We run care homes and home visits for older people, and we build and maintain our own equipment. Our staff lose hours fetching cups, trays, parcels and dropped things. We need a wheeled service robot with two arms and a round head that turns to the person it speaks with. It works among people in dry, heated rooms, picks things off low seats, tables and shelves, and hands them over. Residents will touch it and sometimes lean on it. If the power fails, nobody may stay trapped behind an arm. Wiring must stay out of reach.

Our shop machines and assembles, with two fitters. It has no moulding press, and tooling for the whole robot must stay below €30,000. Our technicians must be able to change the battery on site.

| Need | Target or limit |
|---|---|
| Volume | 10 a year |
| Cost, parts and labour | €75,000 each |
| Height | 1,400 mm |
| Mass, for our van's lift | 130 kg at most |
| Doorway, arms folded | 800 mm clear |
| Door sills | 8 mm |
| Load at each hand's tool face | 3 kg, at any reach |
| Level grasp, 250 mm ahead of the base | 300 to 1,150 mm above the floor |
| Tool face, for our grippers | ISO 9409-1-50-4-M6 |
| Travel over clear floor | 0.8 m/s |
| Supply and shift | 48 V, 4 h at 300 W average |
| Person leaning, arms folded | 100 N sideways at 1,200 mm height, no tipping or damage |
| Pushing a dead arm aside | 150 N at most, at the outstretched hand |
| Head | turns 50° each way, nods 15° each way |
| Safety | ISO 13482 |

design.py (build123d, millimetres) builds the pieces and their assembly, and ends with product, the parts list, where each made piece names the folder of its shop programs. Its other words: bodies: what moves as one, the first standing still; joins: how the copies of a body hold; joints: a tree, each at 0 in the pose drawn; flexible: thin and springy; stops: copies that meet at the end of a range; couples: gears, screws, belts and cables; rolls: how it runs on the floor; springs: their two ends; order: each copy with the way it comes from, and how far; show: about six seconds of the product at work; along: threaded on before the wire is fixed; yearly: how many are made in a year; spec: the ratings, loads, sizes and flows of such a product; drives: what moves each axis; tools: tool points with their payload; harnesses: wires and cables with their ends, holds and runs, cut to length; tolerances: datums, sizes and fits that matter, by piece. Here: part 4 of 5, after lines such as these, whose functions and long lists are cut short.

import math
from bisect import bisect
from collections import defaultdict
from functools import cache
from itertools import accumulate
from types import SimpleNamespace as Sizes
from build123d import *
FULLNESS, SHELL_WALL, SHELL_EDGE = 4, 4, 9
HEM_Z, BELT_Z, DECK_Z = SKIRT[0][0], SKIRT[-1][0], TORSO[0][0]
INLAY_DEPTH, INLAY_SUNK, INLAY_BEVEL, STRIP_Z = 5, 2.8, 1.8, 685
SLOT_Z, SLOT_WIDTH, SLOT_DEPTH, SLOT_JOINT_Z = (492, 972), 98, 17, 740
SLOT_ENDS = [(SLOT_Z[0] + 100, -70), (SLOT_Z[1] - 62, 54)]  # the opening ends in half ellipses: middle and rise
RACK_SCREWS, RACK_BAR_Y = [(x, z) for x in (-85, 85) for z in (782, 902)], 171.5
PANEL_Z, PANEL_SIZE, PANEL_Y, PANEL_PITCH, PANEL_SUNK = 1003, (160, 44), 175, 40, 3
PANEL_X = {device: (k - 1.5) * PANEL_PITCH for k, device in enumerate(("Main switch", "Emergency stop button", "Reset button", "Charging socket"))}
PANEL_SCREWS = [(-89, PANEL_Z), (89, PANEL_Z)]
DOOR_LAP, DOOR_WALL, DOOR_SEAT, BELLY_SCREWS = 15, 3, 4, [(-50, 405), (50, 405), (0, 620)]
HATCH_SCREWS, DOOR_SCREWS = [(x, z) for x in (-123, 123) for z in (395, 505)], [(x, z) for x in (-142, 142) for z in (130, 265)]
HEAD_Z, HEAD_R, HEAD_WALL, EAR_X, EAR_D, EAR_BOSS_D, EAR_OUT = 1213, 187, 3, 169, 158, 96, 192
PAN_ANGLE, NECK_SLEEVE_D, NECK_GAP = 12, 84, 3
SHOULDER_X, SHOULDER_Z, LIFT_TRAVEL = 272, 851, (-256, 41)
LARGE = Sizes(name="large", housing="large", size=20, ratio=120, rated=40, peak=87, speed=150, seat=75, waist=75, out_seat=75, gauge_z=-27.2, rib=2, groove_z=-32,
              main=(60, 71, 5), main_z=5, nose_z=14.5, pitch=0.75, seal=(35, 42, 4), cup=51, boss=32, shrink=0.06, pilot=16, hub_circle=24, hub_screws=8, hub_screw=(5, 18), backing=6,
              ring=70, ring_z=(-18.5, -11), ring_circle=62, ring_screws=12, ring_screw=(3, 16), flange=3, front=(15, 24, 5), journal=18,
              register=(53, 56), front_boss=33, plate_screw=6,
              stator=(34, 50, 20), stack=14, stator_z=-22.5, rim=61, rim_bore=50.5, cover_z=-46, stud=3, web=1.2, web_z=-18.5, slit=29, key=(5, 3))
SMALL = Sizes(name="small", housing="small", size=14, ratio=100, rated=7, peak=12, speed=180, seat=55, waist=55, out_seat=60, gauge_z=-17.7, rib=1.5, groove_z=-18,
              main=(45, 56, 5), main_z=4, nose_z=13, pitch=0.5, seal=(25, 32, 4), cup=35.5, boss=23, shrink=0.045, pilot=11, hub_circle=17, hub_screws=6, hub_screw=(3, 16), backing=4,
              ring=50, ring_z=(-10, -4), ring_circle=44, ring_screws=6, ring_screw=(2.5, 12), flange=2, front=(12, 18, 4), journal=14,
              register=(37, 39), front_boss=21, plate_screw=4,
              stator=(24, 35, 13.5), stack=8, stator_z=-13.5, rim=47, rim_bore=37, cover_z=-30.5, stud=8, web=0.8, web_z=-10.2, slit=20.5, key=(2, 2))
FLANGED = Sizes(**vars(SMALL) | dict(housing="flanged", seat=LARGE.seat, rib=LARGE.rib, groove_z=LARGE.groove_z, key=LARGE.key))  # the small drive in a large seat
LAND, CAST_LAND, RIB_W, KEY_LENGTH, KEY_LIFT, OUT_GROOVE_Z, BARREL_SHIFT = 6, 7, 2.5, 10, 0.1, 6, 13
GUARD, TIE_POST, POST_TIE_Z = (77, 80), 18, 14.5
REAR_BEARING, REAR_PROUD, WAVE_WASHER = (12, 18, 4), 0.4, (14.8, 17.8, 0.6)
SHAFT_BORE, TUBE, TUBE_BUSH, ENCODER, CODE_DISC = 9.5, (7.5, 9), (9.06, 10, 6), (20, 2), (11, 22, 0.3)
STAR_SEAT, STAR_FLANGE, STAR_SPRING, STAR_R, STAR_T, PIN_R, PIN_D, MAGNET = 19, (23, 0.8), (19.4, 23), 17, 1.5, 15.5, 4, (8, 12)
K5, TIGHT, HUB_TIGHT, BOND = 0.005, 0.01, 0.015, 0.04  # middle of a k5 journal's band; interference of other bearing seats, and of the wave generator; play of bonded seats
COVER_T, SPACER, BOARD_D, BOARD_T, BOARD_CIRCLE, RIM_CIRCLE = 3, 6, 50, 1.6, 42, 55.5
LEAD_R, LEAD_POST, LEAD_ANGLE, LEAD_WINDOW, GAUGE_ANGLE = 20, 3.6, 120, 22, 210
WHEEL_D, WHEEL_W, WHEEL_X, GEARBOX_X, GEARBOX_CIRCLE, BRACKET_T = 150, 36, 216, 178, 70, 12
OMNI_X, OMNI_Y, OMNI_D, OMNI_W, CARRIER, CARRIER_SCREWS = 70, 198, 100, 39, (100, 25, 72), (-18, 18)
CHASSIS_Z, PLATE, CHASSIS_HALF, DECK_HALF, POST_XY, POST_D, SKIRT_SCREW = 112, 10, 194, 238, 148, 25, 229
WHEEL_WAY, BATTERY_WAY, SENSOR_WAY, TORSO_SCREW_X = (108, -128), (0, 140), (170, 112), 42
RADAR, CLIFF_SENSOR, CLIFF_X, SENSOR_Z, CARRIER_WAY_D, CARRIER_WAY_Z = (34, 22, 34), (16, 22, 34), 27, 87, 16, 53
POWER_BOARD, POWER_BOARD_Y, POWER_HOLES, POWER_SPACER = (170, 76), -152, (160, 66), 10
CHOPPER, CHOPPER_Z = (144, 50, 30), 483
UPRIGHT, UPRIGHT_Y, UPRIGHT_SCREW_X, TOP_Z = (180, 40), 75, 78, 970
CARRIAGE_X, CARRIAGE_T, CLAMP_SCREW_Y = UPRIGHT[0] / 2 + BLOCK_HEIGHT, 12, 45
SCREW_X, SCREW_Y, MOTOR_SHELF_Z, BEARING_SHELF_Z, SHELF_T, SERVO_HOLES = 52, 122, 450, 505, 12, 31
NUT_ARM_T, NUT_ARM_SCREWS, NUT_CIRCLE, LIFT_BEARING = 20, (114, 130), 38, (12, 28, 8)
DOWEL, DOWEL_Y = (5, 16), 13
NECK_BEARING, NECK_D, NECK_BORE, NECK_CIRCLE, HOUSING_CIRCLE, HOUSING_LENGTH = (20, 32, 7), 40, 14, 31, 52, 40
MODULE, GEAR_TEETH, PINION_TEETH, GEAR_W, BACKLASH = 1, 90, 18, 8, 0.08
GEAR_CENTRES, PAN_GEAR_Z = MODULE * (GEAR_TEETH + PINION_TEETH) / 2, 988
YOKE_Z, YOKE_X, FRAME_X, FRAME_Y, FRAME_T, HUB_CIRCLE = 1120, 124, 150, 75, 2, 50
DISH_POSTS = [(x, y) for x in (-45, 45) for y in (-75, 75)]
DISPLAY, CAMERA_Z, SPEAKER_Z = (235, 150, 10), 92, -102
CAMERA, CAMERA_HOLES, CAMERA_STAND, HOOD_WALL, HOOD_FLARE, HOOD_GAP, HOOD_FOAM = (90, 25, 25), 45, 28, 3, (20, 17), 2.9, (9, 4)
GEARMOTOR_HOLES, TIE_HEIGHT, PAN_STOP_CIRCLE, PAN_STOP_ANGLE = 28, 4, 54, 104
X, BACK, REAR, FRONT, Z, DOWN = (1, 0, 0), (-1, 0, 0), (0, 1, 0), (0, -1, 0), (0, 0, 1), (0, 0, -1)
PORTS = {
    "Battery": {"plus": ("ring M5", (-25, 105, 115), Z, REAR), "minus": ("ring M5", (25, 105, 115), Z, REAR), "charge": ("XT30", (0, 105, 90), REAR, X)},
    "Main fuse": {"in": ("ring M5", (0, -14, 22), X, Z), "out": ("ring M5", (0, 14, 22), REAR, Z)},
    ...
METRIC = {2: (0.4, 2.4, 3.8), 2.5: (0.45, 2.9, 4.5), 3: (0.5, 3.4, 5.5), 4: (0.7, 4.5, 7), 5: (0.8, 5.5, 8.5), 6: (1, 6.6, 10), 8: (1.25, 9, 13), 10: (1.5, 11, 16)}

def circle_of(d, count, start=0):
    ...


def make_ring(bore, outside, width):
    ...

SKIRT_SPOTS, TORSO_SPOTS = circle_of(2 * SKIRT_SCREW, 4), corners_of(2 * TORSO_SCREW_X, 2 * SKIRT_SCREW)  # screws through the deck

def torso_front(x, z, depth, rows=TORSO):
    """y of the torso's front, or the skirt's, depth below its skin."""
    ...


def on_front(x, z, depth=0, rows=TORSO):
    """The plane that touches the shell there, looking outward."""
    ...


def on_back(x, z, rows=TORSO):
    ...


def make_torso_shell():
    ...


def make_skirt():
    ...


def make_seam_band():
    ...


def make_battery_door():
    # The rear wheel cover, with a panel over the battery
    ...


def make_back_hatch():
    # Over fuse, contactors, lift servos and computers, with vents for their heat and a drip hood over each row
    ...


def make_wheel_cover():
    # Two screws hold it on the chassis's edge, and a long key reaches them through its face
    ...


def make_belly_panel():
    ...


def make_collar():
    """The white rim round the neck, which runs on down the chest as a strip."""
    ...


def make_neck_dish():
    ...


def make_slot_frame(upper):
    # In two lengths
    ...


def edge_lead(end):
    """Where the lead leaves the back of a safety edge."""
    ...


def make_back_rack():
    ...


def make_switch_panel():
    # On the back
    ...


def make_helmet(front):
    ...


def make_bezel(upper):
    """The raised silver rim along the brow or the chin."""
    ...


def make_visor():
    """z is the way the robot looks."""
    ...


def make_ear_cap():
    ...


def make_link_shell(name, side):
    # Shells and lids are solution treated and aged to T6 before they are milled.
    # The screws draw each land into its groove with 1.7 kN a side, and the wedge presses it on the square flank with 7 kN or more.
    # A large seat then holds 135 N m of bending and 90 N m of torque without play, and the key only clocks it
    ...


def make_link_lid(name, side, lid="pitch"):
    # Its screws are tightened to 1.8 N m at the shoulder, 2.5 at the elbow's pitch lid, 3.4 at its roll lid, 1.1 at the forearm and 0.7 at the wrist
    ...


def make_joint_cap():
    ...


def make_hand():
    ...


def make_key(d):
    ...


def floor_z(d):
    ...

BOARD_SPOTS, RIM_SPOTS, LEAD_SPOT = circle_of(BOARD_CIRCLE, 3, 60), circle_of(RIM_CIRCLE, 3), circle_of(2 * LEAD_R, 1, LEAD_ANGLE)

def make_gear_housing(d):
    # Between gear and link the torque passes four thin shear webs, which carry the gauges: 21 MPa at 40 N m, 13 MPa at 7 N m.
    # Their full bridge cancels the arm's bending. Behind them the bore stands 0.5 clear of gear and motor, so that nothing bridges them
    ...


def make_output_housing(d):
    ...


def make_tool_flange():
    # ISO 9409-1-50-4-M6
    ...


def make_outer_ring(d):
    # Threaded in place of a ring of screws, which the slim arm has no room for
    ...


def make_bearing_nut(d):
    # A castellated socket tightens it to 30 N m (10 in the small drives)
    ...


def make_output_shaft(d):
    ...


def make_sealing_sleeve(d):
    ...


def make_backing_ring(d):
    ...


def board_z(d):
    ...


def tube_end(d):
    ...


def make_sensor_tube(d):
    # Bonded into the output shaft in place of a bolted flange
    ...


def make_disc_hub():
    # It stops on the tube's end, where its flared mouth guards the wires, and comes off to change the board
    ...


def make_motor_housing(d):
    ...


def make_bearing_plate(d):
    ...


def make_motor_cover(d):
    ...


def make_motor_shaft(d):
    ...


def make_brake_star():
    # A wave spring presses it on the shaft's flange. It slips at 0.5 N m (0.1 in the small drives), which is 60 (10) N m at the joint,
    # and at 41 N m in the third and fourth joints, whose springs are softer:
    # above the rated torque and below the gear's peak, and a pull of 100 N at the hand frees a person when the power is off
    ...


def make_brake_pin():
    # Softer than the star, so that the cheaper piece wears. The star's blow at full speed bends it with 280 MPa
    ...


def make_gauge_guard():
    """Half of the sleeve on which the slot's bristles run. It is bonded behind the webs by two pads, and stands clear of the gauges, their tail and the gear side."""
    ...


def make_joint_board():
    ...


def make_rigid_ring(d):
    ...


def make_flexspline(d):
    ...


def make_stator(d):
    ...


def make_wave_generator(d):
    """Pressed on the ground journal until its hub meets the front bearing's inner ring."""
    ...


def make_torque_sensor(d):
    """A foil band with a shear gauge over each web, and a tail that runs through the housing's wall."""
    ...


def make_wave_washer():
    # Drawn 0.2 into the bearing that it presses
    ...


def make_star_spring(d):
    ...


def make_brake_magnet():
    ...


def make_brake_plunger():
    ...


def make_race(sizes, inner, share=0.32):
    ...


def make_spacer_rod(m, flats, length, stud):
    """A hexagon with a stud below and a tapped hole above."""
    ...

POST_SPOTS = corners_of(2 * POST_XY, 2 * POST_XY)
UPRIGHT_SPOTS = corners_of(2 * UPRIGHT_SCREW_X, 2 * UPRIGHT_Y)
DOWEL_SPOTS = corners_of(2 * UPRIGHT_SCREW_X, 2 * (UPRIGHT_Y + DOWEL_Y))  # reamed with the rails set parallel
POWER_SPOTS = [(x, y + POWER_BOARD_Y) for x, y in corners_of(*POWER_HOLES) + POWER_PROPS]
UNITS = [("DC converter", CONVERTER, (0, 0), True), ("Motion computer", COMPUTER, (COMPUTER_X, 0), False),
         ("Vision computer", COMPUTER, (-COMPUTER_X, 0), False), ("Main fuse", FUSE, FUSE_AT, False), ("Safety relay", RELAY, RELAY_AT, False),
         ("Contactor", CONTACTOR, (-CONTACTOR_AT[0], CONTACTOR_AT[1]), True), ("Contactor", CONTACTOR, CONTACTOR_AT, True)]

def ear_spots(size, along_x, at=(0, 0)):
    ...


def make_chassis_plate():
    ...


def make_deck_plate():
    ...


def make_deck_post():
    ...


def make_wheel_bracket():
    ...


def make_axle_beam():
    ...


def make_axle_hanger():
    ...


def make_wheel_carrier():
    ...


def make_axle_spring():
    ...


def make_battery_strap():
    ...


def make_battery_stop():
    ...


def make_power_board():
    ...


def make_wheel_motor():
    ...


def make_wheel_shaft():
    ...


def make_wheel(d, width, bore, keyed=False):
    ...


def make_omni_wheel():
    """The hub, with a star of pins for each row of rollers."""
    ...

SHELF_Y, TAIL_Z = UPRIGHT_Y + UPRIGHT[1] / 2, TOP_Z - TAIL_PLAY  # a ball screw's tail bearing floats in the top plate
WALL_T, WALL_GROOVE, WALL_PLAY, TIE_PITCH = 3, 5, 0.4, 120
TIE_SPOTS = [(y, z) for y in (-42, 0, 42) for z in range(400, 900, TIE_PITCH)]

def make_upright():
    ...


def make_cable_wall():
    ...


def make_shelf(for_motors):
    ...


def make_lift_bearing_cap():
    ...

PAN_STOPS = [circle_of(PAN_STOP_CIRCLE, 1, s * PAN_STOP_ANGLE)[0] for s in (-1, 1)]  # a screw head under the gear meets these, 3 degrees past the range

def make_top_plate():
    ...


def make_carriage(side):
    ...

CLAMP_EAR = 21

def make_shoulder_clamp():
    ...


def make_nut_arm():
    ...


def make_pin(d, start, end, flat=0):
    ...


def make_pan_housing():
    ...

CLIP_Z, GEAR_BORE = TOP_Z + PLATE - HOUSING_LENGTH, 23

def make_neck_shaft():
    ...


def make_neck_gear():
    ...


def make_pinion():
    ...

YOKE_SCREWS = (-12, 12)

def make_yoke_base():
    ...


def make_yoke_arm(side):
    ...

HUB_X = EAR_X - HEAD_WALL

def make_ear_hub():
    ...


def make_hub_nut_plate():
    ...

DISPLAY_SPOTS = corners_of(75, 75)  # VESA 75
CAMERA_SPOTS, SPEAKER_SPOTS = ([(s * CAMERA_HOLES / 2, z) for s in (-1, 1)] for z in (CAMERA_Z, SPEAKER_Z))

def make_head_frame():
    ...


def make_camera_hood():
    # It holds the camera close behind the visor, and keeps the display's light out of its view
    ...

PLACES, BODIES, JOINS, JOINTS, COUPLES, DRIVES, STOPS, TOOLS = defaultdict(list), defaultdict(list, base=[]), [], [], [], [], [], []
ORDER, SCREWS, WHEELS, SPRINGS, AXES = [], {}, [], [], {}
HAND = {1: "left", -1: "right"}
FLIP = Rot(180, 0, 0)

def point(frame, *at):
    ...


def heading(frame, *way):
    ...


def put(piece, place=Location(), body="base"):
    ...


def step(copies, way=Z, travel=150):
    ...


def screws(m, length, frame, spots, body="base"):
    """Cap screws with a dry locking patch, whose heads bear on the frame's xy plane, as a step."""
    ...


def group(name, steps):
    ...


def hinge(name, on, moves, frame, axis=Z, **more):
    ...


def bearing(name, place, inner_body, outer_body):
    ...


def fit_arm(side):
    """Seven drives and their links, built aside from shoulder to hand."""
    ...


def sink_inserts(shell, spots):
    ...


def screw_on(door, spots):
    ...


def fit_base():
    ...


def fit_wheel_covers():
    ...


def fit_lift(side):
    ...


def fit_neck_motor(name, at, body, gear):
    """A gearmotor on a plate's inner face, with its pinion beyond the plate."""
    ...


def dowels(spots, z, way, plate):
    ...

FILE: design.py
def fit_column():
    deck, top, under_gear = Pos(0, 0, DECK_Z), Pos(0, 0, TOP_Z), Pos(0, 0, PAN_GEAR_Z) * Rot(0, 0, PAN_ANGLE) * FLIP
    lifts = [fit_lift(side) for side in HAND]
    shelf_screws = lambda z: screws(6, 50, Plane.XZ.offset(UPRIGHT[1] - SHELF_Y).location, [(s * UPRIGHT_SCREW_X, z + SHELF_T / 2) for s in (-1, 1)])
    rear, front = put("Upright", Pos(0, UPRIGHT_Y)), put("Upright", Rot(0, 0, 180) * Pos(0, UPRIGHT_Y))
    housing, shaft, gear = put("Pan housing", top), put("Neck shaft", Rot(0, 0, PAN_ANGLE), "neck"), put("Neck gear", Pos(0, 0, PAN_GEAR_Z) * Rot(0, 0, PAN_ANGLE), "neck")
    upper, lower = (bearing("Bearing 6804", Pos(0, 0, z), "neck", "base") for z in (TOP_Z + PLATE - NECK_BEARING[2], CLIP_Z))
    clip = put("Circlip", Pos(0, 0, CLIP_Z - 1.25), "neck")
    JOINS.extend([[upper[0], shaft, "press"], [lower[0], shaft, "press"], [upper[1], housing, "press"], [lower[1], housing, "press"], [clip, shaft, "snap"]])
    hinge("head pan", "base", "neck", top, range=[-60 - PAN_ANGLE, 60 - PAN_ANGLE])
    ORDER.extend([
        group("column", [
            {"put": [rear]},
            group("lift servos", [{"put": [put("Motor shelf", Pos(0, 0, MOTOR_SHELF_Z))]}, *lifts[0].motor, *lifts[1].motor]),
            step("@lift servos", (0, 1, 0), 40), shelf_screws(MOTOR_SHELF_Z),
            step(put("Bearing shelf", Pos(0, 0, BEARING_SHELF_Z)), (0, 1, 0), 60), shelf_screws(BEARING_SHELF_Z),
            step(put("Deck plate", Pos(0, 0, BELT_Z)), DOWN, 30),
            step(put("Cable wall", Plane.YZ.offset(-WALL_T / 2).location), (0, -1, 0), 30), step(front, (0, -1, 0), 200),
            screws(8, 25, Pos(0, 0, BELT_Z) * FLIP, UPRIGHT_SPOTS), dowels(DOWEL_SPOTS, DECK_Z - DOWEL[1] / 2, DOWN, "Deck plate-1"), *lifts[0].slide, *lifts[1].slide]),
        step(put("Seam band", Pos(0, 0, BELT_Z)), travel=30), step("@column", travel=40),
        screws(8, 25, deck, POST_SPOTS), screws(4, 14, deck, SKIRT_SPOTS)])
    JOINS.append(["Seam band-1", "Skirt-1", "glue"])
    for piece, size, at, along_x in UNITS:
        way_in = [[0, 0, 158]] if any(at) else [[0, 0, 6], [320, 0, 0]]  # the converter slides in between the uprights
        ORDER.extend([{"put": [put(piece, deck * Pos(*at))], "path": way_in}, screws(4, 12, deck * Pos(0, 0, 3), ear_spots(size, along_x, at))])
    chopper = Plane((0, -SHELF_Y, CHOPPER_Z), X, FRONT).location
    ORDER.extend([
        step([put("Power board spacer", deck * Pos(*spot)) for spot in POWER_SPOTS]), step(put("Power board", deck * Pos(0, POWER_BOARD_Y, POWER_SPACER))),
        screws(3, 8, deck * Pos(0, 0, POWER_SPACER + BOARD_T), POWER_SPOTS),
        step(put("Brake chopper", chopper), FRONT, 30), screws(4, 12, chopper * Pos(0, 0, 3), ear_spots(CHOPPER, True)),
        group("neck", [
            {"put": [put("Top plate", top)]}, *lifts[0].top, *lifts[1].top, step(housing, DOWN, 30),
            screws(4, 14, top * Pos(0, 0, -6) * FLIP, circle_of(HOUSING_CIRCLE, 4, 45)), step(upper, travel=20), step(lower, DOWN, 20),
            *fit_neck_motor("head pan", top * Pos(GEAR_CENTRES, 0), "base", gear), dowels(PAN_STOPS, PAN_GEAR_Z - DOWEL[1] - 1, Z, "Top plate-1"),
            group("neck shaft", [{"put": [shaft]}, step(gear, DOWN, 80), screws(4, 16, under_gear, circle_of(NECK_CIRCLE, 4, 45), "neck"),
                                 screws(4, 8, under_gear, [(-HUB_CIRCLE / 2, 0)], "neck")]),
            step("@neck shaft", travel=80), step(clip, DOWN, 20)]),
        step("@neck", travel=120), screws(8, 25, top * Pos(0, 0, PLATE), UPRIGHT_SPOTS), dowels(DOWEL_SPOTS, TOP_Z - DOWEL[1] / 2, Z, "Top plate-1")])


def fit_torso():
    shell, back = put("Torso shell"), (0, 1, 0)
    rear = lambda y, x=0, z=0: Plane((x, y, z), X, back).location
    inserts = [put("Insert", rear(-torso_front(x, z, 0.4), x, z)) for x, z in RACK_SCREWS + PANEL_SCREWS]
    feet = [put("Insert", Pos(*spot, DECK_Z) * FLIP) for spot in TORSO_SPOTS]
    JOINS.extend([insert, shell, "press"] for insert in inserts + feet)
    hatch_screws = [on_back(*spot) for spot in HATCH_SCREWS]
    belly_screws = [on_front(*spot, INLAY_DEPTH) for spot in BELLY_SCREWS]  # the belly panel comes off to reach the power board
    steps = [{"put": [shell]}, step(inserts, back, 20), step(feet, DOWN, 20), *sink_inserts(shell, hatch_screws + belly_screws)]
    for side in HAND:
        at = Rot(0, 0, 90 - 90 * side)
        brush, frames = put("Slot brush", at), [put("Slot frame upper", at), put("Slot frame lower", at)]
        JOINS.extend(join for frame in frames for join in ([frame, shell, "glue"], [brush, frame, "glue"]))
        edges = [put("Safety edge upper", at), put("Safety edge lower", at)]
        JOINS.extend([edge, frame, "glue"] for edge, frame in zip(edges, frames))
        steps += [step(copy, (side, 0, 0), 100) for copy in (brush, *frames, edges)]
    ORDER.extend([group("torso", steps), step("@torso", travel=850),
                  screws(4, 14, Pos(0, 0, BELT_Z) * FLIP, TORSO_SPOTS) | {"travel": DECK_Z},  # up through the front and rear wheel arches
                  step(put("Belly panel"), FRONT, 100),
                  *(screws(4, 8, spot.location * Pos(0, 0, DOOR_SEAT), [(0, 0)]) for spot in belly_screws)])
    for side, hand in HAND.items():
        at = Plane((side * CARRIAGE_X, 0, SHOULDER_Z), (0, side, 0), (side, 0, 0)).location
        clamp = put("Shoulder clamp", at, f"{hand} carriage")
        ORDER.extend([fit_arm(side), {"put": [f"@{hand} arm"], "path": [[0, 0, 20], [side * 120, 0, 0]]}, step(clamp, travel=220),
                      screws(5, 30, Pos(side * (CARRIAGE_X + CARRIAGE_T / 2), 0, SHOULDER_Z + CLAMP_EAR), [(0, -CLAMP_SCREW_Y), (0, CLAMP_SCREW_Y)], f"{hand} carriage")])
        JOINS.extend([AXES[f"{hand} A1"].housing, half, "clamp"] for half in (f"Carriage {hand}-1", clamp))
    panel = [{"put": [put("Switch panel")]}]
    for piece, x in PANEL_X.items():
        panel += [step(put(piece, rear(PANEL_Y, x, PANEL_Z)), back, 60), step(put("Panel nut", rear(PANEL_Y - 8, x, PANEL_Z)), (0, -1, 0), 50)]
    JOINS.append([put("Collar"), shell, "glue"])
    ORDER.extend([group("switch panel", panel), step("@switch panel", back, 60), screws(4, 10, rear(PANEL_Y - PANEL_SUNK), [(x, -z) for x, z in PANEL_SCREWS]),
                  {"put": ["Collar-1"], "path": [[0, -0.5, 5], [0, -20, 0], [0, 0, 460]]},
                  {"put": [put("Neck dish")], "path": [[0, -2.2, 18], [0, 0, 150]]}, screws(4, 12, Pos(0, 0, TOP_Z + PLATE + 4), DISH_POSTS),
                  step(put("Back rack"), back, 80), screws(4, 12, rear(RACK_BAR_Y), [(x, -z) for x, z in RACK_SCREWS]),
                  *screw_on("Back hatch", hatch_screws)])


HEAD = Pos(0, 0, HEAD_Z) * Rot(0, 0, PAN_ANGLE)


def fit_head():
    foot, ahead = HEAD * Pos(0, 0, YOKE_Z - HEAD_Z), heading(HEAD, 0, -1, 0)
    ear = {side: HEAD * Plane((0, 0, 0), (0, 1, 0), (side, 0, 0)).location for side in HAND}
    face = HEAD * Plane.XZ.offset(FRAME_Y + FRAME_T).location
    behind = face * Pos(0, 0, -FRAME_T) * Rot(0, 180, 0)
    hinge("head tilt", "neck", "head", ear[1], range=[-20, 20])
    ORDER.extend([step(put("Yoke base", foot, "neck"), travel=30), screws(4, 16, foot * Pos(0, 0, PLATE), circle_of(NECK_CIRCLE, 4, 45), "neck")])
    later = []
    for side, hand in HAND.items():
        at, out = ear[side], heading(ear[side], *Z)
        arm = put(f"Yoke arm {hand}", ear[1] * Pos(0, 0, YOKE_X if side > 0 else -YOKE_X - PLATE), "neck")
        rings, hub = bearing("Bearing 6804", at * Pos(0, 0, YOKE_X + PLATE - NECK_BEARING[2]), "head", "neck"), put("Ear hub", at, "head")
        backing = put("Neck gear" if side > 0 else "Hub nut plate", at * Pos(0, 0, FRAME_X - GEAR_W), "head")
        JOINS.extend([[rings[0], hub, "press"], [rings[1], arm, "press"]])
        ORDER.extend([step(arm, out, 30), screws(5, 20, at * Pos(0, side * (YOKE_Z + PLATE / 2 - HEAD_Z), YOKE_X + PLATE), [(y, 0) for y in YOKE_SCREWS], "neck"),
                      step(rings, out, 20), *(fit_neck_motor("head tilt", at * Pos(GEAR_CENTRES, 0, YOKE_X), "neck", backing) if side > 0 else []),
                      step(backing, out, 20)])
        later += [step(hub, out, 50), screws(4, 20, at * Pos(0, 0, HUB_X - 4.4), circle_of(HUB_CIRCLE, 4), "head")]
    eye = face * Pos(0, CAMERA_Z)
    hood, gasket = put("Camera hood", eye, "head"), put("Hood gasket", eye, "head")
    JOINS.append([gasket, hood, "glue"])
    ORDER.extend([group("face", [{"put": [put("Head frame", HEAD, "head")]},
                                 step([put("Display", face, "head"), hood, put("Speaker", face * Pos(0, SPEAKER_Z), "head")], ahead, 30),
                                 step(put("Depth camera", eye * Pos(0, 0, CAMERA_STAND), "head"), ahead, 70), step(gasket, ahead, 50),
                                 screws(4, 8, behind, DISPLAY_SPOTS, "head"), screws(3, 35, behind, CAMERA_SPOTS, "head"), screws(3, 8, behind, SPEAKER_SPOTS, "head")]),
                  step("@face", ahead, 120), *later])
    front, visor = put("Helmet front", HEAD, "head"), put("Visor", HEAD * Rot(90, 0, 0), "head")
    bezels = [put("Brow bezel", HEAD, "head"), put("Chin bezel", HEAD, "head")]
    JOINS.extend([copy, front, "glue"] for copy in (visor, *bezels))
    ORDER.extend([group("helmet front", [{"put": [front]}, step(bezels, ahead, 120), step(visor, heading(HEAD, 0, 1, 0), 200)]),
                  step("@helmet front", ahead, 200), 
                  {"put": [put("Helmet back", HEAD, "head")], "path": [heading(HEAD, 0, y, z) for y, z in ((25, 0), (60, 45), (120, 0))]}])
    for at in ear.values():
        cap = put("Ear cap", at * Pos(0, 0, EAR_X), "head")
        JOINS.extend([cap, half, "snap"] for half in (front, "Helmet back-1"))
        ORDER.extend([screws(4, 12, at * Pos(0, 0, EAR_X), circle_of(HUB_CIRCLE, 4, 45), "head"), step(cap, heading(at, *Z), 30)])


for fit in (fit_base, fit_column, fit_torso, fit_wheel_covers, fit_head):
    fit()


# ======================================================================== Wiring
# Battery rail: 15 LiFePO4 cells, 48 V 30 Ah, 20 A fuse, main switch, power board J1. The charging socket goes to the battery's fused charge port.
# Drive rail, 48 V, 20 A at most: from J2 through two contactors in series and the board's soft start.
# Its fused branches: wheels 7 A (J4, J9), lifts 3 A (J5, J8), neck gearmotors 1 A (J11, J12), arms 6.3 A time-lag (J6, J7).
# Each arm has two contacts and two wires a pole; the controller holds it to 290 W without end and 580 W for 2 s.
# A brake chopper (J16, 5 A time-lag) takes the braking energy when the contactors are open or the battery is full.
# If its switch fails short, the 12 A open that fuse; its thermal switch drops the contactors through the safety relay.
# Logic rail, 12 V 10 A: converter on J3. Fused branches: computers (J10, J14), safety relay (J13). No 12 V plug fits a 48 V outlet.
# Wheel, lift and neck motors hold their own driver and encoder, wheels and lifts a brake too, and share the body's CAN.
# Each arm has a CAN of its own (J15); the seven joint boards share its far termination.
# Arm joints: the joint board drives the motor (J5 to J7) and the brake (J4), and reads the torque sensor (J3),
# the motor's magnet ring and the output's optical disc.
# Stop, category 1: the button's two NC contacts and the radio stop go to the safety relay. It tells the motion computer at once,
# which brakes all drives; 1 s later it drops both contactors, and the brakes close. It restarts only on the reset button, with both mirror contacts closed.
# Protective stops keep the drives powered. A safety edge has a line of its own to the motion computer, which reverses that lift at once;
# only if the edge stays pressed for 2 s does the relay drop the contactors. A pressed edge doesn't bar the reset, only travel toward it.
# A radar and two cliff sensors at each end of the base (12 V from the relay) stop the wheels in the same way. The base runs at 1 m/s only
# forward, over floor that the head's camera has seen and with the radar's 0.8 m free; otherwise at 0.2 m/s, from which it stops in 25 mm.
# Head: USB from the vision computer to the display, whose hub feeds camera and speaker (5 V 2.2 A). The fans are in the computers.

HARNESSES = []
BUS = 2 * [("+48V", "AWG22 PTFE flex red", 3)] + 2 * [("GND", "AWG22 PTFE flex black", 3)] + [("CANH", "AWG26 PTFE flex yellow", 0.05), ("CANL", "AWG26 PTFE flex green", 0.05)]
BUS_D = 3.1


def harness(name, after, runs, wires, loose=(), **more):
    """Each run names its ends and holds, with free lengths and guiding points between them; loose runs have no cover."""
    nodes = {node["name"]: {k: v for k, v in node.items() if k != "name"} for run in runs for node in run if isinstance(node, dict)}
    HARNESSES.append({"name": name, "after": after, "ends": {k: v for k, v in nodes.items() if "along" not in v},
                      "holds": {k: v for k, v in nodes.items() if "along" in v},
                      "runs": [{"via": [node["name"] if isinstance(node, dict) else node for node in run]} | ({} if run in loose else more) for run in runs],
                      "cables" if isinstance(wires[0], dict) else "wires": wires})


def pin_to_pin(a, b, cores):
    return [[net, f"{a}.{pin}", f"{b}.{pin}", size, amps] for pin, (net, size, amps) in enumerate(cores, 1)]


def cable(name, after, run, cores, **more):
    """A harness of one run, wired pin to pin."""
    a, b = run[0]["name"], run[-1]["name"]
    harness(name, after, [run], [cores | {"from": a, "to": b}] if isinstance(cores, dict) else pin_to_pin(a, b, cores), **more)


def header(board, ref, **more):
    return {"name": ref, "board": board, "ref": ref, **more}


def lead(copy, frame, at, out, row):
    return {"name": "unit", "on": copy, "by": "lead", "at": point(frame, *at), "out": heading(frame, *out), "row": heading(frame, *row)}


def put_after(copy, new, steps=ORDER):
    for k, old in enumerate(steps):
        if copy in old.get("put", ()):
            return steps.insert(k + 1, new)
        put_after(copy, new, old.get("steps", ()))


def tie(on, at, out, along, bundle, frame=Location(), after=None):
    """A tie mount stuck on a flat face of a copy, as a hold."""
    place = frame * Plane(at, along, out).location
    mount = put("Tie mount", place, next(body for body, copies in BODIES.items() if on in copies))
    JOINS.append([mount, on, "glue"])
    put_after(after or on, step(mount, heading(place, *Z), 6))
    return {"name": mount.replace("Tie mount-", "tie"), "tie": mount, "at": point(place, 0, 0, TIE_HEIGHT + bundle / 2 + 0.1), "along": heading(place, *X)}


def wire_drive(name):
    """Motor, brake and torque sensor to the drive's own board."""
    a = AXES[name]
    d, top, side = a.d, board_z(a.d) - BOARD_T, a.at * Rot(0, 0, GAUGE_ANGLE)
    motor = lead(a.stator, a.at, (*LEAD_SPOT[0], d.cover_z), DOWN, X)
    motor["pins"] = {phase: point(a.at * Pos(*LEAD_SPOT[0]), *at, d.cover_z) for phase, at in zip("WVU", circle_of(2, 3, 25))}
    phases = [("U", "J5", "red"), ("V", "J6", "white"), ("W", "J7", "black")]
    harness(f"{name} motor", a.board, [[motor, 9, header(a.board, ref)] for _, ref, _ in phases],
            [[f"PHASE_{phase}", f"unit.{phase}", f"{ref}.1", f"AWG24 PTFE {colour}", 4 if d is LARGE else 1] for phase, ref, colour in phases], dressed=True)
    cable(f"{name} brake", a.board,
          [lead(a.magnet, a.at, (PIN_R, 0, d.cover_z - COVER_T - MAGNET[1]), DOWN, X), 17, point(a.at, 16, 4.5, top - 11.5), header(a.board, "J4")],
          [("+12V", "AWG30 PTFE orange", 0.1), ("BRAKE", "AWG30 PTFE blue", 0.1)], dressed=True)
    way = [(d.rim / 2 + 1, d.cover_z + 5.5), (d.rim / 2 + 0.9, d.cover_z - COVER_T), (BOARD_D / 2 - 1.6, top), (BOARD_D / 2 - 1.6, top - 8), (20.4, top - 11)]
    cable(f"{name} torque sensor", a.board,
          [lead(a.gauge, side, (d.ring / 2 + 0.2, 0, d.gauge_z + 0.5), (-0.6, 0, -0.8), (0, 1, 0)), 53 if d is LARGE else 43,
           *(point(side, r, 0, z) for r, z in way), header(a.board, "J3")],
          [(net, f"AWG32 PTFE {colour}", 0.004) for net, colour in (("+3V3", "red"), ("SIG_P", "green"), ("SIG_N", "white"), ("GND", "black"))], dressed=True)


def wire_arm(side):
    """Power and CAN go from board to board. Through the drives' bores the six wires lie loose, between two ties, so that each twists by itself:
    2090 degrees a metre in a large roll joint and 2660 in the small one, of the 2990 that they bear. Elsewhere they are twisted together."""
    hand = HAND[side]
    arm, drives = AXES[hand], {k: AXES[f"{hand} A{k}"] for k in range(1, 8)}
    inside = lambda k, *points: [point(arm.frames[k], x, y * arm.hands[k], z) for x, y, z in points]

    def bore(k):
        """Through a drive, from the side of its board."""
        a = drives[k]
        return [point(a.at, 0, 0, z) for z in (tube_end(a.d) - 5, a.d.cover_z, 0, floor_z(a.d) + 5)]

    def boss(k, x, z, slope):
        return {"name": f"boss{abs(x)}", "tie": arm.shells[k], "at": inside(k, (x, 4, z))[0], "along": heading(arm.frames[k], 1, 0, slope),
                "after": f"@{hand} A{k + 1}"}

    def on_output(k, x, y):
        y *= arm.hands[k]
        return tie(drives[k].output, (x, y, -BARREL_SHIFT - floor_z(LARGE) - 3), DOWN, (x, y, 0), BUS_D, arm.frames[k])

    def above(k, *points):
        return [point(drives[k].at, x, y, board_z(drives[k].d) - BOARD_T - height) for x, y, height in points]

    def post(k, inward=1):
        return {"name": f"post{k}", "tie": drives[k].posts[0], "at": above(k, (inward * (2.4 + BUS_D / 2) - BOARD_CIRCLE / 2, 0, POST_TIE_Z))[0],
                "along": heading(drives[k].at, *REAR)}

    def through(k, length):
        """From the outgoing plug to the board's tie post, and on through the bore."""
        return [32, *above(k, (-9, 14, 19)), post(k), length, *above(k, (-13, -9, 16), (-4, -6, 20)), *bore(k)]

    ways = [[*through(1, 245 if side > 0 else 295), *inside(1, (-74, 2, -8), (-54, 2, -29), (-38, 0, -46)), *above(2, *[(20, 16, 13), (0, 27, 14)] * (side < 0), (-22, 14, 14)),
             post(2, -1) | {"after": f"@{hand} A2"}, 38, *above(2, (-16, -14, 19))],
            [*through(2, 160), *inside(2, (-8, 0, -41)), on_output(2, -26, 0), 205, *inside(2, (-50, 0, -29), (-74, 0, -7)), *bore(3)[::-1],
             *above(3, (-4, 6, 20), (-13, 9, 16)), post(3) | {"after": f"@{hand} A3"}, 32, *above(3, (-9, -14, 19))],
            [160, *inside(3, (-28, 80, -9), (-34, 74, -25), (-36, 58, -27), (-30, 44, -29), (-21, 22, -42), (-14, 10, -58), (-7, -7, -63))],
            [*through(4, 160), *inside(4, (-4, 7, -41)), on_output(4, -13, 22.5), 70, *inside(4, (-25, 41, -27), (-36, 49, -4))],
            [*through(5, 185), *inside(5, (-175, 2, 12)), boss(5, -141, 23, 0.25), 110, *inside(5, (-90, 4, 35)), boss(5, -40, 44, 0.35),
             145, *inside(5, (-11, 1, 57)), *bore(6)[::-1], *above(6, (0, -7.5, 16))],
            [86, *inside(6, (7, 18, -29), (22, 19, -24), (29, 4, -26), (25, -12, -16))]]
    for k in drives:
        wire_drive(f"{hand} A{k}")
    in_bores = [spot for k in drives for spot in bore(k)]
    for k, way in enumerate(ways, 1):
        start = header(drives[k].board, "J2", keyed="red housing")
        end = header(drives[k + 1].board, "J1", keyed="white housing", fitted_in_place=k not in (3, 6))
        via = [start, *way, end | ({} if k in (4, 6) else {"after": f"@{hand} A{k + 1}"})]
        held = [n for n, node in enumerate(via) if isinstance(node, dict)]
        runs = [via[a:b + 1] for a, b in zip(held, held[1:])]
        harness(f"{hand} bus {k}", drives[k].last, runs, pin_to_pin("J2", "J1", BUS), cover="twisted",
                loose=[run for run in runs if run[1] < 60 or any(node in in_bores for node in run)])


POWER, REAR_UPRIGHT, FRONT_UPRIGHT = "Power board-1", "Upright-1", "Upright-2"
HEAVY = "AWG12 silicone"
USB = {"kind": "USB flex cable", "d": 3.5}


def port(copy, name, **more):
    piece, number = copy.rsplit("-", 1)
    frame, (plug, at, out, row) = PLACES[piece][int(number) - 1], PORTS[piece][name]
    return {"name": f"{piece.split()[0].lower()}{number}_{name}", "on": copy, "by": plug, "at": point(frame, *at), "out": heading(frame, *out),
            "row": heading(frame, *row), **more}


def terminals(device, pitch, aside=0, name="panel"):
    return {"name": name, "on": f"{device}-1", "by": "ferrule", "at": [PANEL_X[device] + aside, PANEL_Y - 21, PANEL_Z - 9.5], "out": DOWN, "row": X, "pitch": pitch}


def alley(side, z, bundle, through=True):
    """Along the side of the column, from the front."""
    mount = lambda upright, y: tie(upright, (side * UPRIGHT[0] / 2, y, z), (side, 0, 0), REAR, bundle)
    return [[side * 92, -118, z], mount(FRONT_UPRIGHT, -UPRIGHT_Y), *([2 * UPRIGHT_Y, mount(REAR_UPRIGHT, UPRIGHT_Y)] if through else [])]


def spine(x, bundle):
    """Up behind the shelves, then between the two ball nuts."""
    shelves = [tie(shelf, (x, SHELF_Y + 50, z + SHELF_T / 2), REAR, Z, bundle) for shelf, z in (("Motor shelf-1", MOTOR_SHELF_Z), ("Bearing shelf-1", BEARING_SHELF_Z))]
    low, middle, high = (tie(REAR_UPRIGHT, (x, SHELF_Y, 650 + k * TIE_PITCH), REAR, Z, bundle) for k in range(3))
    return [shelves[0], BEARING_SHELF_Z - MOTOR_SHELF_Z, shelves[1], 150, low, TIE_PITCH, middle, TIE_PITCH, high]


def up_wall(side, y, bundle, count):
    ties = [{"name": f"wall{z}", "tie": "Cable wall-1", "at": [side * (WALL_T + bundle + 0.2) / 2, y, z + 2 * side], "along": Z} for at, z in TIE_SPOTS if at == y]
    return [node for hold in ties[:count] for node in (TIE_PITCH, hold)][1:]


def branch(load, size, amps, can=None):
    return [(load, f"{size} red", amps), ("GND", f"{size} black", amps)] + [(f"BODY_{net}", f"{can} {colour}", 0.05) for net, colour in (("CANH", "yellow"), ("CANL", "green")) if can]


def wire_battery():
    red, black, early = f"{HEAVY} red", f"{HEAVY} black", {"after": "Battery-1"}
    cable("battery lead", POWER, [port("Battery-1", "plus", **early), 200, [-7, 135, 300], [-22, 150, 330], [-76, 150, 333], port("Main fuse-1", "in")], [("CELLS", red, 15)])
    cable("switch lead", POWER, [port("Main fuse-1", "out"), 200, [-113, 192, 350], [-98, 192, 405], [-45, 168, 428], *spine(-21, 4.6),
                                 188, [-20, 112, 945], [-30, 152, 935], [-63, 154, 950], terminals("Main switch", 6, -3)], [("FUSED", red, 15)])
    fork = {"name": "fork", "at": [-98, 118, 385], "along": REAR}
    harness("supply", POWER,
            [[header(POWER, "J1"), 140, [-70, -165, 380], *alley(-1, 385, 9.2), 43, fork],
             [fork, 245, [-78, 150, 376], [-30, 151, 358], [4, 136, 325], [6, 133, 295], port("Battery-1", "minus", **early)],
             [fork, 150, [-78, 150, 393], [-22, 153, 412], *spine(-7, 4.6), 183, [-8, 112, 950], [-20, 152, 945], [-53, 154, 958], terminals("Main switch", 6, 3)]],
            [["GND", "J1.1", "battery1_minus.1", black, 15], ["BATTERY", "J1.2", "panel.1", red, 15]])
    fork = {"name": "fork", "at": [-100, 140, 405], "along": REAR}
    harness("contactors", POWER,
            [[header(POWER, "J2", keyed="socket and plug are reversed"), 170, [-54, -165, 398], *alley(-1, 405, 9.2), 65, fork],
             [fork, 85, [-94, 166, 378], port("Contactor-1", "line")], [fork, 165, [-70, 172, 396], [0, 169, 370], port("Contactor-2", "line")]],
            [["BATTERY", "J2.1", "contactor1_line.1", red, 15], ["SWITCHED", "J2.2", "contactor2_line.1", f"{HEAVY} orange", 15]])
    cable("contactor link", POWER, [port("Contactor-1", "link"), 125, [-28, 224, 362], [28, 224, 362], port("Contactor-2", "link")], [("LINK", red, 15)])
    cable("charging", POWER, [port("Battery-1", "charge", **early), 275, [0, 144, 235], [3, 147, 305], [18, 150, 400], *spine(21, 5.8),
                              183, [20, 112, 945], [28, 152, 938], [58, 154, 952], terminals("Charging socket", 5)], branch("CHARGE", "AWG16 silicone", 10))


def wire_controls():
    relay, thin = "Safety relay-1", "AWG22 PTFE"
    cable("converter", POWER, [header(POWER, "J3"), 200, [-14, -155, 362], [-16, -112, 350], [-50, -105, 334], [-88, -105, 328],
                               alley(-1, 328, 5.6, False)[1], 85, [-90, -28, 328], port("DC converter-1", "supply")],
          [(net, f"AWG18 silicone {colour}", amps) for net, colour, amps in (("CONVERTER", "red", 2.5), ("+12V", "orange", 7), ("GND", "black", 2.5), ("GND", "black", 7))])
    cable("vision supply", POWER, [header(POWER, "J10", keyed="white housing"), 115, [0, -196, 352], tie("Deck plate-1", (-70, -205, DECK_Z), Z, X, 4.7, after="Contactor-2"),
                                   195, [-150, -180, 330], port("Vision computer-1", "supply")], branch("VISION_COMPUTER", "AWG18 silicone", 4.7))
    cable("motion supply", POWER, [header(POWER, "J14", keyed="red housing"), 100, [84, -178, 354], tie("Deck plate-1", (135, -178, DECK_Z), Z, X, 4.7, after="Contactor-2"),
                                   120, [170, -145, 330], port("Motion computer-1", "supply")], branch("MOTION_COMPUTER", "AWG18 silicone", 2.1))
    cable("CAN", POWER, [header(POWER, "J15"), 85, [10, -112, 346], tie(FRONT_UPRIGHT, (60, -SHELF_Y, 338), FRONT, X, 2.6), 95, [122, -102, 338], port("Motion computer-1", "can")],
          [(f"{bus}_{net}", f"AWG26 PTFE {colour}", 0.05) for bus in ("LEFT", "BODY", "RIGHT") for net, colour in (("CANH", "yellow"), ("CANL", "green"))], cover="twisted")
    cable("network", POWER, [port("Motion computer-1", "net"), 175, [0, 32, 353], port("Vision computer-1", "net")], {"kind": "Cat6", "d": 4})
    cable("relay supply", POWER, [header(POWER, "J13"), 205, [62, -165, 420], *alley(1, 442, 2.3), 72, [103, 114, 438], port(relay, "supply")], branch("SAFETY_RELAY", thin, 1))
    fork = {"name": "fork", "at": [3, 150, 950], "along": [0, 0.7, 0.7]}
    harness("stop and reset", POWER,
            [[port(relay, "stop"), 143, [92, 156, 432], [25, 162, 428], *spine(7, 3.4), 110, [7, 108, 938], fork],
             [fork, 52, [-14, 154, 965], terminals("Emergency stop button", 2.5)], [fork, 52, [16, 154, 965], terminals("Reset button", 2.5, name="reset")]],
            [[net, f"safety1_stop.{pin}", f"panel.{pin}" if pin < 5 else f"reset.{pin - 4}", f"{thin} {colour}", 0.02] for pin, (net, colour) in
             enumerate((("S11", "brown"), ("S12", "white"), ("S21", "blue"), ("S22", "grey"), ("S33", "violet"), ("S34", "yellow")), 1)], cover="twisted")
    cable("stop signal", POWER, [port(relay, "status"), 135, [138, 108, 436], [153, 70, 405], port("Motion computer-1", "status")],
          [(net, f"{thin} {colour}", 0.01) for net, colour in
           (("STOP_A", "white"), ("STOP_B", "grey"), ("LEFT_UP", "brown"), ("LEFT_DOWN", "orange"), ("RIGHT_UP", "blue"), ("RIGHT_DOWN", "violet"),
            ("BASE_STOP", "yellow"), ("GND", "black"))], cover="twisted")
    cable("chopper heat", "Brake chopper-1", [port("Brake chopper-1", "heat"), 65, *alley(1, 470, 2), 100, [118, 92, 440], port(relay, "heat")],
          [("HEAT_1", f"{thin} brown", 0.01), ("HEAT_2", f"{thin} white", 0.01)], cover="twisted")
    cable("chopper", "Brake chopper-1", [header(POWER, "J16"), 122, [-6, -140, 385], port("Brake chopper-1", "rail")], branch("CHOPPER", "AWG16 silicone", 2)[::-1])
    fork = {"name": "fork", "at": [85, 218, 350], "along": [-0.7, 0, -0.7]}
    harness("coils", POWER, [[port(relay, "coils"), 125, [110, 188, 430], [106, 210, 395], fork], [fork, 150, [40, 226, 338], [-34, 220, 330], port("Contactor-1", "coil")],
                             [fork, 55, [58, 217, 331], port("Contactor-2", "coil", keyed="length")]],
            [[f"K{k}_{terminal}", f"safety1_coils.{4 * k + pin - 4}", f"contactor{k}_coil.{pin}", f"AWG24 PTFE {colour}", 0.17] for k in (1, 2)
             for pin, (terminal, colour) in enumerate((("A1", "orange"), ("A2", "blue"), ("21", "white"), ("22", "grey")), 1)])

def wire_edges(side):
    """Each slot's two safety edges, taped down the rear flank of its frame."""
    hand, number = HAND[side], 1 + (side < 0)

    def tape(z, on=None, y=SLOT_WIDTH / 2 + 4.2, depth=SLOT_DEPTH - 2):
        below, at, above = (Vector(round(-side * torso_front(y, level, depth), 1), y, level) for level in (z - 5, z, z + 5))
        return {"name": f"tape{z}", "by": "tape", "on": on or f"Slot frame {'upper' if z > SLOT_JOINT_Z else 'lower'}-{number}", "at": list(at), "along": list(below - above)}

    wall, deck = tape(490, "Torso shell-1", 75, SHELL_WALL + 1.5), lambda x, y, way: tie("Deck plate-1", (x, y, DECK_Z), Z, way, 2, after="Contactor-2")
    lower, upper = (lead(f"Safety edge {name}-{number}", Rot(0, 0, 90 - 90 * side), edge_lead(end), BACK, REAR) | {"name": name}
                    for name, end in zip(("lower", "upper"), SLOT_ENDS))
    across = [] if side > 0 else [[-150, 160, 400], [-105, 225, 345], deck(0, 210, X), 102, deck(100, 205, X), 145, [142, 203, 324], [176, 178, 338]]
    harness(f"{hand} safety edges", "@torso",
            [[upper, 130, [side * 130, 14, 964], [side * 132, 50, 952], tape(900), 110, tape(790), 110, tape(680), 112, tape(570), 95, wall],
             [lower, 130, [side * 160, 14, 524], [side * 166, 55, 522], wall], [wall, 160 if side > 0 else 370, *across, port("Safety relay-1", hand, keyed="length")]],
            [[f"{hand.upper()}_{name.upper()}_{pin}", f"{name}.{pin}", f"safety1_{hand}.{2 * k + pin}", f"AWG26 PTFE {colour}", 0.002]
             for k, name in enumerate(("upper", "lower")) for pin, colour in ((1, "brown"), (2, "white"))], cover="twisted")


def wire_base_sensors():
    """Down through deck and chassis, along its underside, and out through each wheel carrier."""
    (x, y), bundle = SENSOR_WAY, 3.9
    under = lambda *spot, along: tie("Chassis plate-1", (*spot, CHASSIS_Z), DOWN, along, bundle)
    ways = {"front": [under(120, y - 8, along=X), 146, [30, y - 10, CHASSIS_Z - 6], under(0, 70, along=REAR), 130, under(0, -60, along=REAR), 90],
            "rear": [under(120, y + 8, along=X), 135, [20, y + 20, CHASSIS_Z - 6]]}
    for k, (name, way) in enumerate(ways.items()):
        s, carrier = 2 * k - 1, f"Wheel carrier-{k + 1}"
        fork = {"name": "fork", "at": [0, s * (OMNI_Y + CARRIER[1] / 2 + 3), CARRIER_WAY_Z], "along": REAR}
        relay = port("Safety relay-1", name, keyed=f"{('white', 'red')[k]} housing")
        sensors = [port(f"Radar-{k + 1}", "out"), *(port(f"Cliff sensor-{2 * k + n}", "out", keyed="either way round") for n in (1, 2))]
        pins = [(sensor["name"], pin, net, colour) for n, sensor in enumerate(sensors) for pin, (net, colour) in
                enumerate([("+12V", "red"), ("GND", "black"), *([(f"CLIFF_{n}", "blue")] if n else [("RADAR_A", "white"), ("RADAR_B", "grey")])], 1)]
        harness(f"{name} sensors", POWER,
                [[relay, (335, 300)[k], [x - 4 * s, y + 4 * s, DECK_Z], [x - 4 * s, y + 4 * s, CHASSIS_Z + PLATE], *way, under(0, s * 150, along=REAR), 105,
                  [0, s * (OMNI_Y - CARRIER[1] / 2 - 6), CARRIER_WAY_Z + 2], fork], *([fork, length, sensor] for length, sensor in zip((35, 40, 40), sensors))],
                [[f"{name.upper()}_{net}", f"{relay['name']}.{n}", f"{end}.{pin}", f"AWG26 PTFE {colour}", 0.13] for n, (end, pin, net, colour) in enumerate(pins, 1)],
                cover="braid")


def wire_sides():
    for (side, hand), (wheel, lift, arm), number in zip(HAND.items(), (("J9", "J8", "J7"), ("J4", "J5", "J6")), (1, 2)):
        x, y = side * WHEEL_WAY[0], WHEEL_WAY[1]
        cable(f"{hand} wheel", POWER, [header(POWER, wheel, keyed="length"), 330, [side * 86, y, 356], [x, y, 320], [x, y, 125],
                                       tie("Chassis plate-1", (x, y + 38, CHASSIS_Z), DOWN, REAR, 4.4) | {"after": f"@{hand} wheel"},
                                       70, port(f"Wheel gearmotor-{number}", "bus")], branch(f"{hand.upper()}_WHEEL", "AWG18 silicone", 5, "AWG22 PTFE"), cover="twisted")
        cable(f"{hand} lift", POWER, [header(POWER, lift, keyed="length"), 175, [side * 54, -126, 410], *alley(side, 425, 2.4), 65, [side * 93, 112, 425], port(f"Lift servo-{number}", "bus")],
              branch(f"{hand.upper()}_LIFT", "AWG22 PTFE", 2, "AWG26 PTFE"), cover="twisted")
        # The arm's feed hangs in a U between the column and the carriage
        cable(f"{hand} arm feed", POWER,
              [header(POWER, arm, keyed="red housing"), 150, [side * 40, -114, 368], *alley(side, 372, BUS_D, False), 140, [side * 80, -42, 372], [side * 20, -42, 376],
               *up_wall(side, -42, BUS_D, 4), 125, [side * 24, -45, 788], [side * 44, -49, 760], tie(FRONT_UPRIGHT, (side * 45, UPRIGHT[1] / 2 - UPRIGHT_Y, 720), REAR, Z, BUS_D),
               425, [side * 48, -45, 630], [side * 80, 0, 585], [side * 112, 42, 650], tie(f"Carriage {hand}-1", (side * CARRIAGE_X, 44, SHOULDER_Z - 44), (-side, 0, 0), Z, BUS_D),
               110, [side * 98, 42, SHOULDER_Z - 10], [side * 80, 20, SHOULDER_Z + 14], header(AXES[f"{hand} A1"].board, "J1", keyed="white housing")],
              [(f"{hand.upper()}_{'ARM' if net == '+48V' else net}>{net}" if net != "GND" else net, size, amps) for net, size, amps in BUS], cover="twisted")
        wire_arm(side)
        wire_edges(side)


def wire_head():
    in_head = lambda *points: [point(HEAD, *p) for p in points]
    cable("neck pan", "@neck", [header(POWER, "J11", keyed="white housing"), 185, [34, -165, 380], *alley(1, 388, 2.4, False), 170, [80, -15, 380], [22, 0, 374],
                                *up_wall(1, 0, 2.4, 4), 145, port("Neck gearmotor-1", "bus")], branch("NECK_PAN", "AWG22 PTFE", 0.5, "AWG26 PTFE"), cover="twisted")
    cable("neck tilt", "@neck", [header(POWER, "J12", keyed="red housing"), 195, [48, -170, 398], *alley(1, 404, 2.4, False), 205, [84, 10, 392], [24, 40, 376],
                                 *up_wall(1, 42, 2.4, 5), 400, [3, 3, 925], [3, 2, 1135], *in_head((18, 42, -18)), port("Neck gearmotor-2", "bus", fitted_in_place=True, after="Neck gearmotor-2")],
          branch("NECK_TILT", "AWG22 PTFE flex", 0.5, "AWG26 PTFE flex"), cover="twisted")
    cable("display", "@neck", [port("Vision computer-1", "usb"), 115, [-22, 0, 358], *up_wall(-1, 0, 3.5, 5), 385, [-2.5, -1, 940], [-2.5, -1, 1130], *in_head((-8, -12, -18)),
                               port("Display-1", "host", after="@face", keyed="length")], USB | {"amps": 2.2})
    cable("camera", "Display-1", [port("Display-1", "camera", keyed="length"), 135, *in_head((0, -22, 61)), port("Depth camera-1", "usb")], USB | {"amps": 0.4})
    cable("speaker", "Display-1", [port("Display-1", "speaker", keyed="length"), 170, *in_head((40, -36, -28), (78, -62, -66), (84, -80, -94)), port("Speaker-1", "usb")],
          USB | {"amps": 0.6})


for wire in (wire_battery, wire_controls, wire_sides, wire_head, wire_base_sensors):
    wire()


SILVER, PALE_SILVER, WHITE = "#a3a8ab paint", "#cdd0d1 paint", "#efefea paint"


def copies(name, piece):
    return [place * piece for place in PLACES[name]]


def tapped(spots, m, start, end, male=False):
    return [{"male": male, "d": m, "pitch": METRIC[m][0], "from": [x, y, start], "to": [x, y, end]} for x, y in spots]


def rod_threads(m, length, stud):
    return tapped([(0, 0)], m, 0, -stud, True) + tapped([(0, 0)], m, length, length / 4)


if __name__ == "__main__":
    assembly = Compound(children=[
        *copies("Torso shell", make_torso_shell()),  # Torso shell
        *copies("Skirt", make_skirt()),  # Skirt
        *copies("Seam band", make_seam_band()),  # Seam band
        *copies("Wheel cover", make_wheel_cover()),  # Wheel cover
        *copies("Battery door", make_battery_door()),  # Battery door
        *copies("Back hatch", make_back_hatch()),  # Back hatch
        *copies("Belly panel", make_belly_panel()),  # Belly panel
        *copies("Collar", make_collar()),  # Collar
        *copies("Neck dish", make_neck_dish()),  # Neck dish
        *copies("Slot frame upper", make_slot_frame(True)),  # Slot frame upper
        *copies("Slot frame lower", make_slot_frame(False)),  # Slot frame lower
        *copies("Back rack", make_back_rack()),  # Back rack
        *copies("Switch panel", make_switch_panel()),  # Switch panel
        *copies("Helmet front", make_helmet(True)),  # Helmet front
        *copies("Helmet back", make_helmet(False)),  # Helmet back
        *copies("Brow bezel", make_bezel(True)),  # Brow bezel
        *copies("Chin bezel", make_bezel(False)),  # Chin bezel
        *copies("Visor", make_visor()),  # Visor
        *copies("Ear cap", make_ear_cap()),  # Ear cap
        *copies("Shoulder shell left", make_link_shell("shoulder", 1)),  # Shoulder shell left
        *copies("Shoulder lid left", make_link_lid("shoulder", 1)),  # Shoulder lid left
        *copies("Shoulder shell right", make_link_shell("shoulder", -1)),  # Shoulder shell right
        *copies("Shoulder lid right", make_link_lid("shoulder", -1)),  # Shoulder lid right
        *copies("Elbow shell left", make_link_shell("elbow", 1)),  # Elbow shell left
        *copies("Elbow roll lid left", make_link_lid("elbow", 1, "roll")),  # Elbow roll lid left
        *copies("Elbow pitch lid left", make_link_lid("elbow", 1, "pitch")),  # Elbow pitch lid left
        *copies("Elbow shell right", make_link_shell("elbow", -1)),  # Elbow shell right
        *copies("Elbow roll lid right", make_link_lid("elbow", -1, "roll")),  # Elbow roll lid right
        *copies("Elbow pitch lid right", make_link_lid("elbow", -1, "pitch")),  # Elbow pitch lid right
        *copies("Forearm shell left", make_link_shell("forearm", 1)),  # Forearm shell left
        *copies("Forearm lid left", make_link_lid("forearm", 1)),  # Forearm lid left
        *copies("Forearm shell right", make_link_shell("forearm", -1)),  # Forearm shell right
        *copies("Forearm lid right", make_link_lid("forearm", -1)),  # Forearm lid right
        *copies("Wrist shell left", make_link_shell("wrist", 1)),  # Wrist shell left
        *copies("Wrist lid left", make_link_lid("wrist", 1)),  # Wrist lid left
        *copies("Wrist shell right", make_link_shell("wrist", -1)),  # Wrist shell right
        *copies("Wrist lid right", make_link_lid("wrist", -1)),  # Wrist lid right
        *copies("Joint cap", make_joint_cap()),  # Joint cap
        *copies("Hand block", make_hand()),  # Hand block
        *copies("Gear housing large", make_gear_housing(LARGE)),  # Gear housing large
        *copies("Output housing large", make_output_housing(LARGE)),  # Output housing large
        *copies("Bearing retainer large", make_outer_ring(LARGE)),  # Bearing retainer large
        *copies("Bearing nut large", make_bearing_nut(LARGE)),  # Bearing nut large
        *copies("Output shaft large", make_output_shaft(LARGE)),  # Output shaft large
        *copies("Sealing sleeve large", make_sealing_sleeve(LARGE)),  # Sealing sleeve large
        *copies("Backing ring large", make_backing_ring(LARGE)),  # Backing ring large
        *copies("Sensor tube large", make_sensor_tube(LARGE)),  # Sensor tube large
        *copies("Motor housing large", make_motor_housing(LARGE)),  # Motor housing large
        *copies("Motor cover large", make_motor_cover(LARGE)),  # Motor cover large
        *copies("Motor shaft large", make_motor_shaft(LARGE)),  # Motor shaft large
        *copies("Gear housing small", make_gear_housing(SMALL)),  # Gear housing small
        *copies("Output housing small", make_output_housing(SMALL)),  # Output housing small
        *copies("Bearing retainer small", make_outer_ring(SMALL)),  # Bearing retainer small
        *copies("Bearing nut small", make_bearing_nut(SMALL)),  # Bearing nut small
        *copies("Output shaft small", make_output_shaft(SMALL)),  # Output shaft small
        *copies("Sealing sleeve small", make_sealing_sleeve(SMALL)),  # Sealing sleeve small
        *copies("Backing ring small", make_backing_ring(SMALL)),  # Backing ring small
        *copies("Sensor tube small", make_sensor_tube(SMALL)),  # Sensor tube small
        *copies("Motor housing small", make_motor_housing(SMALL)),  # Motor housing small
        *copies("Motor cover small", make_motor_cover(SMALL)),  # Motor cover small
        *copies("Motor shaft small", make_motor_shaft(SMALL)),  # Motor shaft small
        *copies("Gear housing flanged", make_gear_housing(FLANGED)),  # Gear housing flanged
        *copies("Tool flange", make_tool_flange()),  # Tool flange
        *copies("Brake star", make_brake_star()),  # Brake star
        *copies("Brake pin", make_brake_pin()),  # Brake pin
        *copies("Code disc hub", make_disc_hub()),  # Code disc hub
        *copies("Joint board", make_joint_board()),  # Joint board
        *copies("Power board", make_power_board()),  # Power board
        *copies("Chassis plate", make_chassis_plate()),  # Chassis plate
        *copies("Deck plate", make_deck_plate()),  # Deck plate
        *copies("Deck post", make_deck_post()),  # Deck post
        *copies("Wheel bracket", make_wheel_bracket()),  # Wheel bracket
        *copies("Axle beam", make_axle_beam()),  # Axle beam
        *copies("Axle hanger", make_axle_hanger()),  # Axle hanger
        *copies("Axle spring", make_axle_spring()),  # Axle spring
        *copies("Wheel carrier", make_wheel_carrier()),  # Wheel carrier
        *copies("Battery strap", make_battery_strap()),  # Battery strap
        *copies("Battery stop", make_battery_stop()),  # Battery stop
        *copies("Upright", make_upright()),  # Upright
        *copies("Cable wall", make_cable_wall()),  # Cable wall
        *copies("Motor shelf", make_shelf(True)),  # Motor shelf
        *copies("Bearing shelf", make_shelf(False)),  # Bearing shelf
        *copies("Top plate", make_top_plate()),  # Top plate
        *copies("Carriage left", make_carriage(1)),  # Carriage left
        *copies("Carriage right", make_carriage(-1)),  # Carriage right
        *copies("Shoulder clamp", make_shoulder_clamp()),  # Shoulder clamp
        *copies("Nut arm", make_nut_arm()),  # Nut arm
        *copies("Pan housing", make_pan_housing()),  # Pan housing
        *copies("Neck shaft", make_neck_shaft()),  # Neck shaft
        *copies("Neck gear", make_neck_gear()),  # Neck gear
        *copies("Pinion", make_pinion()),  # Pinion
        *copies("Yoke base", make_yoke_base()),  # Yoke base
        *copies("Yoke arm left", make_yoke_arm(1)),  # Yoke arm left
        *copies("Yoke arm right", make_yoke_arm(-1)),  # Yoke arm right
        *copies("Ear hub", make_ear_hub()),  # Ear hub
        *copies("Hub nut plate", make_hub_nut_plate()),  # Hub nut plate
        *copies("Head frame", make_head_frame()),  # Head frame
        *copies("Camera hood", make_camera_hood()),  # Camera hood
        *copies("Gauge guard", make_gauge_guard()),  # Gauge guard
        *copies("Bearing plate large", make_bearing_plate(LARGE)),  # Bearing plate large
        *copies("Bearing plate small", make_bearing_plate(SMALL)),  # Bearing plate small
        *copies("Lift bearing cap", make_lift_bearing_cap()),  # Lift bearing cap
        *copies("Circular spline large", make_rigid_ring(LARGE)),  # Circular spline large
        *copies("Flexspline large", make_flexspline(LARGE)),  # Flexspline large
        *copies("Wave generator large", make_wave_generator(LARGE)),  # Wave generator large
        *copies("Stator large", make_stator(LARGE)),  # Stator large
        *copies("Rotor large", make_ring(LARGE.journal, LARGE.stator[0] - 1, LARGE.stack)),  # Rotor large
        *copies("Main bearing large inner ring", make_race(LARGE.main, True, 0.48)),  # Main bearing large inner ring
        *copies("Main bearing large outer ring", make_race(LARGE.main, False, 0.48)),  # Main bearing large outer ring
        *copies("Shaft seal large", make_ring(*LARGE.seal)),  # Shaft seal large
        *copies("Torque sensor large", make_torque_sensor(LARGE)),  # Torque sensor large
        *copies("Brake spring large", make_star_spring(LARGE)),  # Brake spring large
        *copies("Brake spring elbow", make_star_spring(LARGE)),  # Brake spring elbow
        *copies("Key large", make_key(LARGE)),  # Key large
        *copies("Circular spline small", make_rigid_ring(SMALL)),  # Circular spline small
        *copies("Flexspline small", make_flexspline(SMALL)),  # Flexspline small
        *copies("Wave generator small", make_wave_generator(SMALL)),  # Wave generator small
        *copies("Stator small", make_stator(SMALL)),  # Stator small
        *copies("Rotor small", make_ring(SMALL.journal, SMALL.stator[0] - 1, SMALL.stack)),  # Rotor small
        *copies("Main bearing small inner ring", make_race(SMALL.main, True, 0.48)),  # Main bearing small inner ring
        *copies("Main bearing small outer ring", make_race(SMALL.main, False, 0.48)),  # Main bearing small outer ring
        *copies("Shaft seal small", make_ring(*SMALL.seal)),  # Shaft seal small
        *copies("Torque sensor small", make_torque_sensor(SMALL)),  # Torque sensor small
        *copies("Brake spring small", make_star_spring(SMALL)),  # Brake spring small
        *copies("Key small", make_key(SMALL)),  # Key small
        *copies("Bearing 6802 inner ring", make_race(LARGE.front, True)),  # Bearing 6802 inner ring
        *copies("Bearing 6802 outer ring", make_race(LARGE.front, False)),  # Bearing 6802 outer ring
        *copies("Bearing 6701 inner ring", make_race(REAR_BEARING, True)),  # Bearing 6701 inner ring
        *copies("Bearing 6701 outer ring", make_race(REAR_BEARING, False)),  # Bearing 6701 outer ring
        *copies("Bearing 6001 inner ring", make_race(LIFT_BEARING, True)),  # Bearing 6001 inner ring
        *copies("Bearing 6001 outer ring", make_race(LIFT_BEARING, False)),  # Bearing 6001 outer ring
        *copies("Bearing 6804 inner ring", make_race(NECK_BEARING, True)),  # Bearing 6804 inner ring
        *copies("Bearing 6804 outer ring", make_race(NECK_BEARING, False)),  # Bearing 6804 outer ring
        *copies("Brake solenoid", make_brake_magnet()),  # Brake solenoid
        *copies("Brake plunger", make_brake_plunger()),  # Brake plunger
        *copies("Motor encoder ring", make_ring(REAR_BEARING[0] + TIGHT + BOND, *ENCODER)),  # Motor encoder ring
        *copies("Code disc", make_ring(*CODE_DISC)),  # Code disc
        *copies("Hub set screw", make_pin(3, -3, 0)),  # Hub set screw
        *copies("Tube bush", make_ring(*TUBE_BUSH)),  # Tube bush
        *copies("Wave washer", make_wave_washer()),  # Wave washer
        *copies("Spacer rod large", make_spacer_rod(2.5, 4, SPACER, LARGE.stud)),  # Spacer rod large
        *copies("Spacer rod small", make_spacer_rod(2.5, 4, SPACER, SMALL.stud)),  # Spacer rod small
        *copies("Tie post", make_spacer_rod(2.5, 4, TIE_POST, 5)),  # Tie post
        *copies("Power board spacer", make_spacer_rod(3, 5.5, POWER_SPACER, 6)),  # Power board spacer
        *copies("Wheel gearmotor", make_wheel_motor()),  # Wheel gearmotor
        *copies("Wheel gearmotor shaft", make_wheel_shaft()),  # Wheel gearmotor shaft
        *copies("Drive wheel", make_wheel(WHEEL_D, WHEEL_W, 16, True)),  # Drive wheel
        *copies("Wheel washer", make_ring(6.6, 22, 2)),  # Wheel washer
        *copies("Omni wheel", make_omni_wheel()),  # Omni wheel
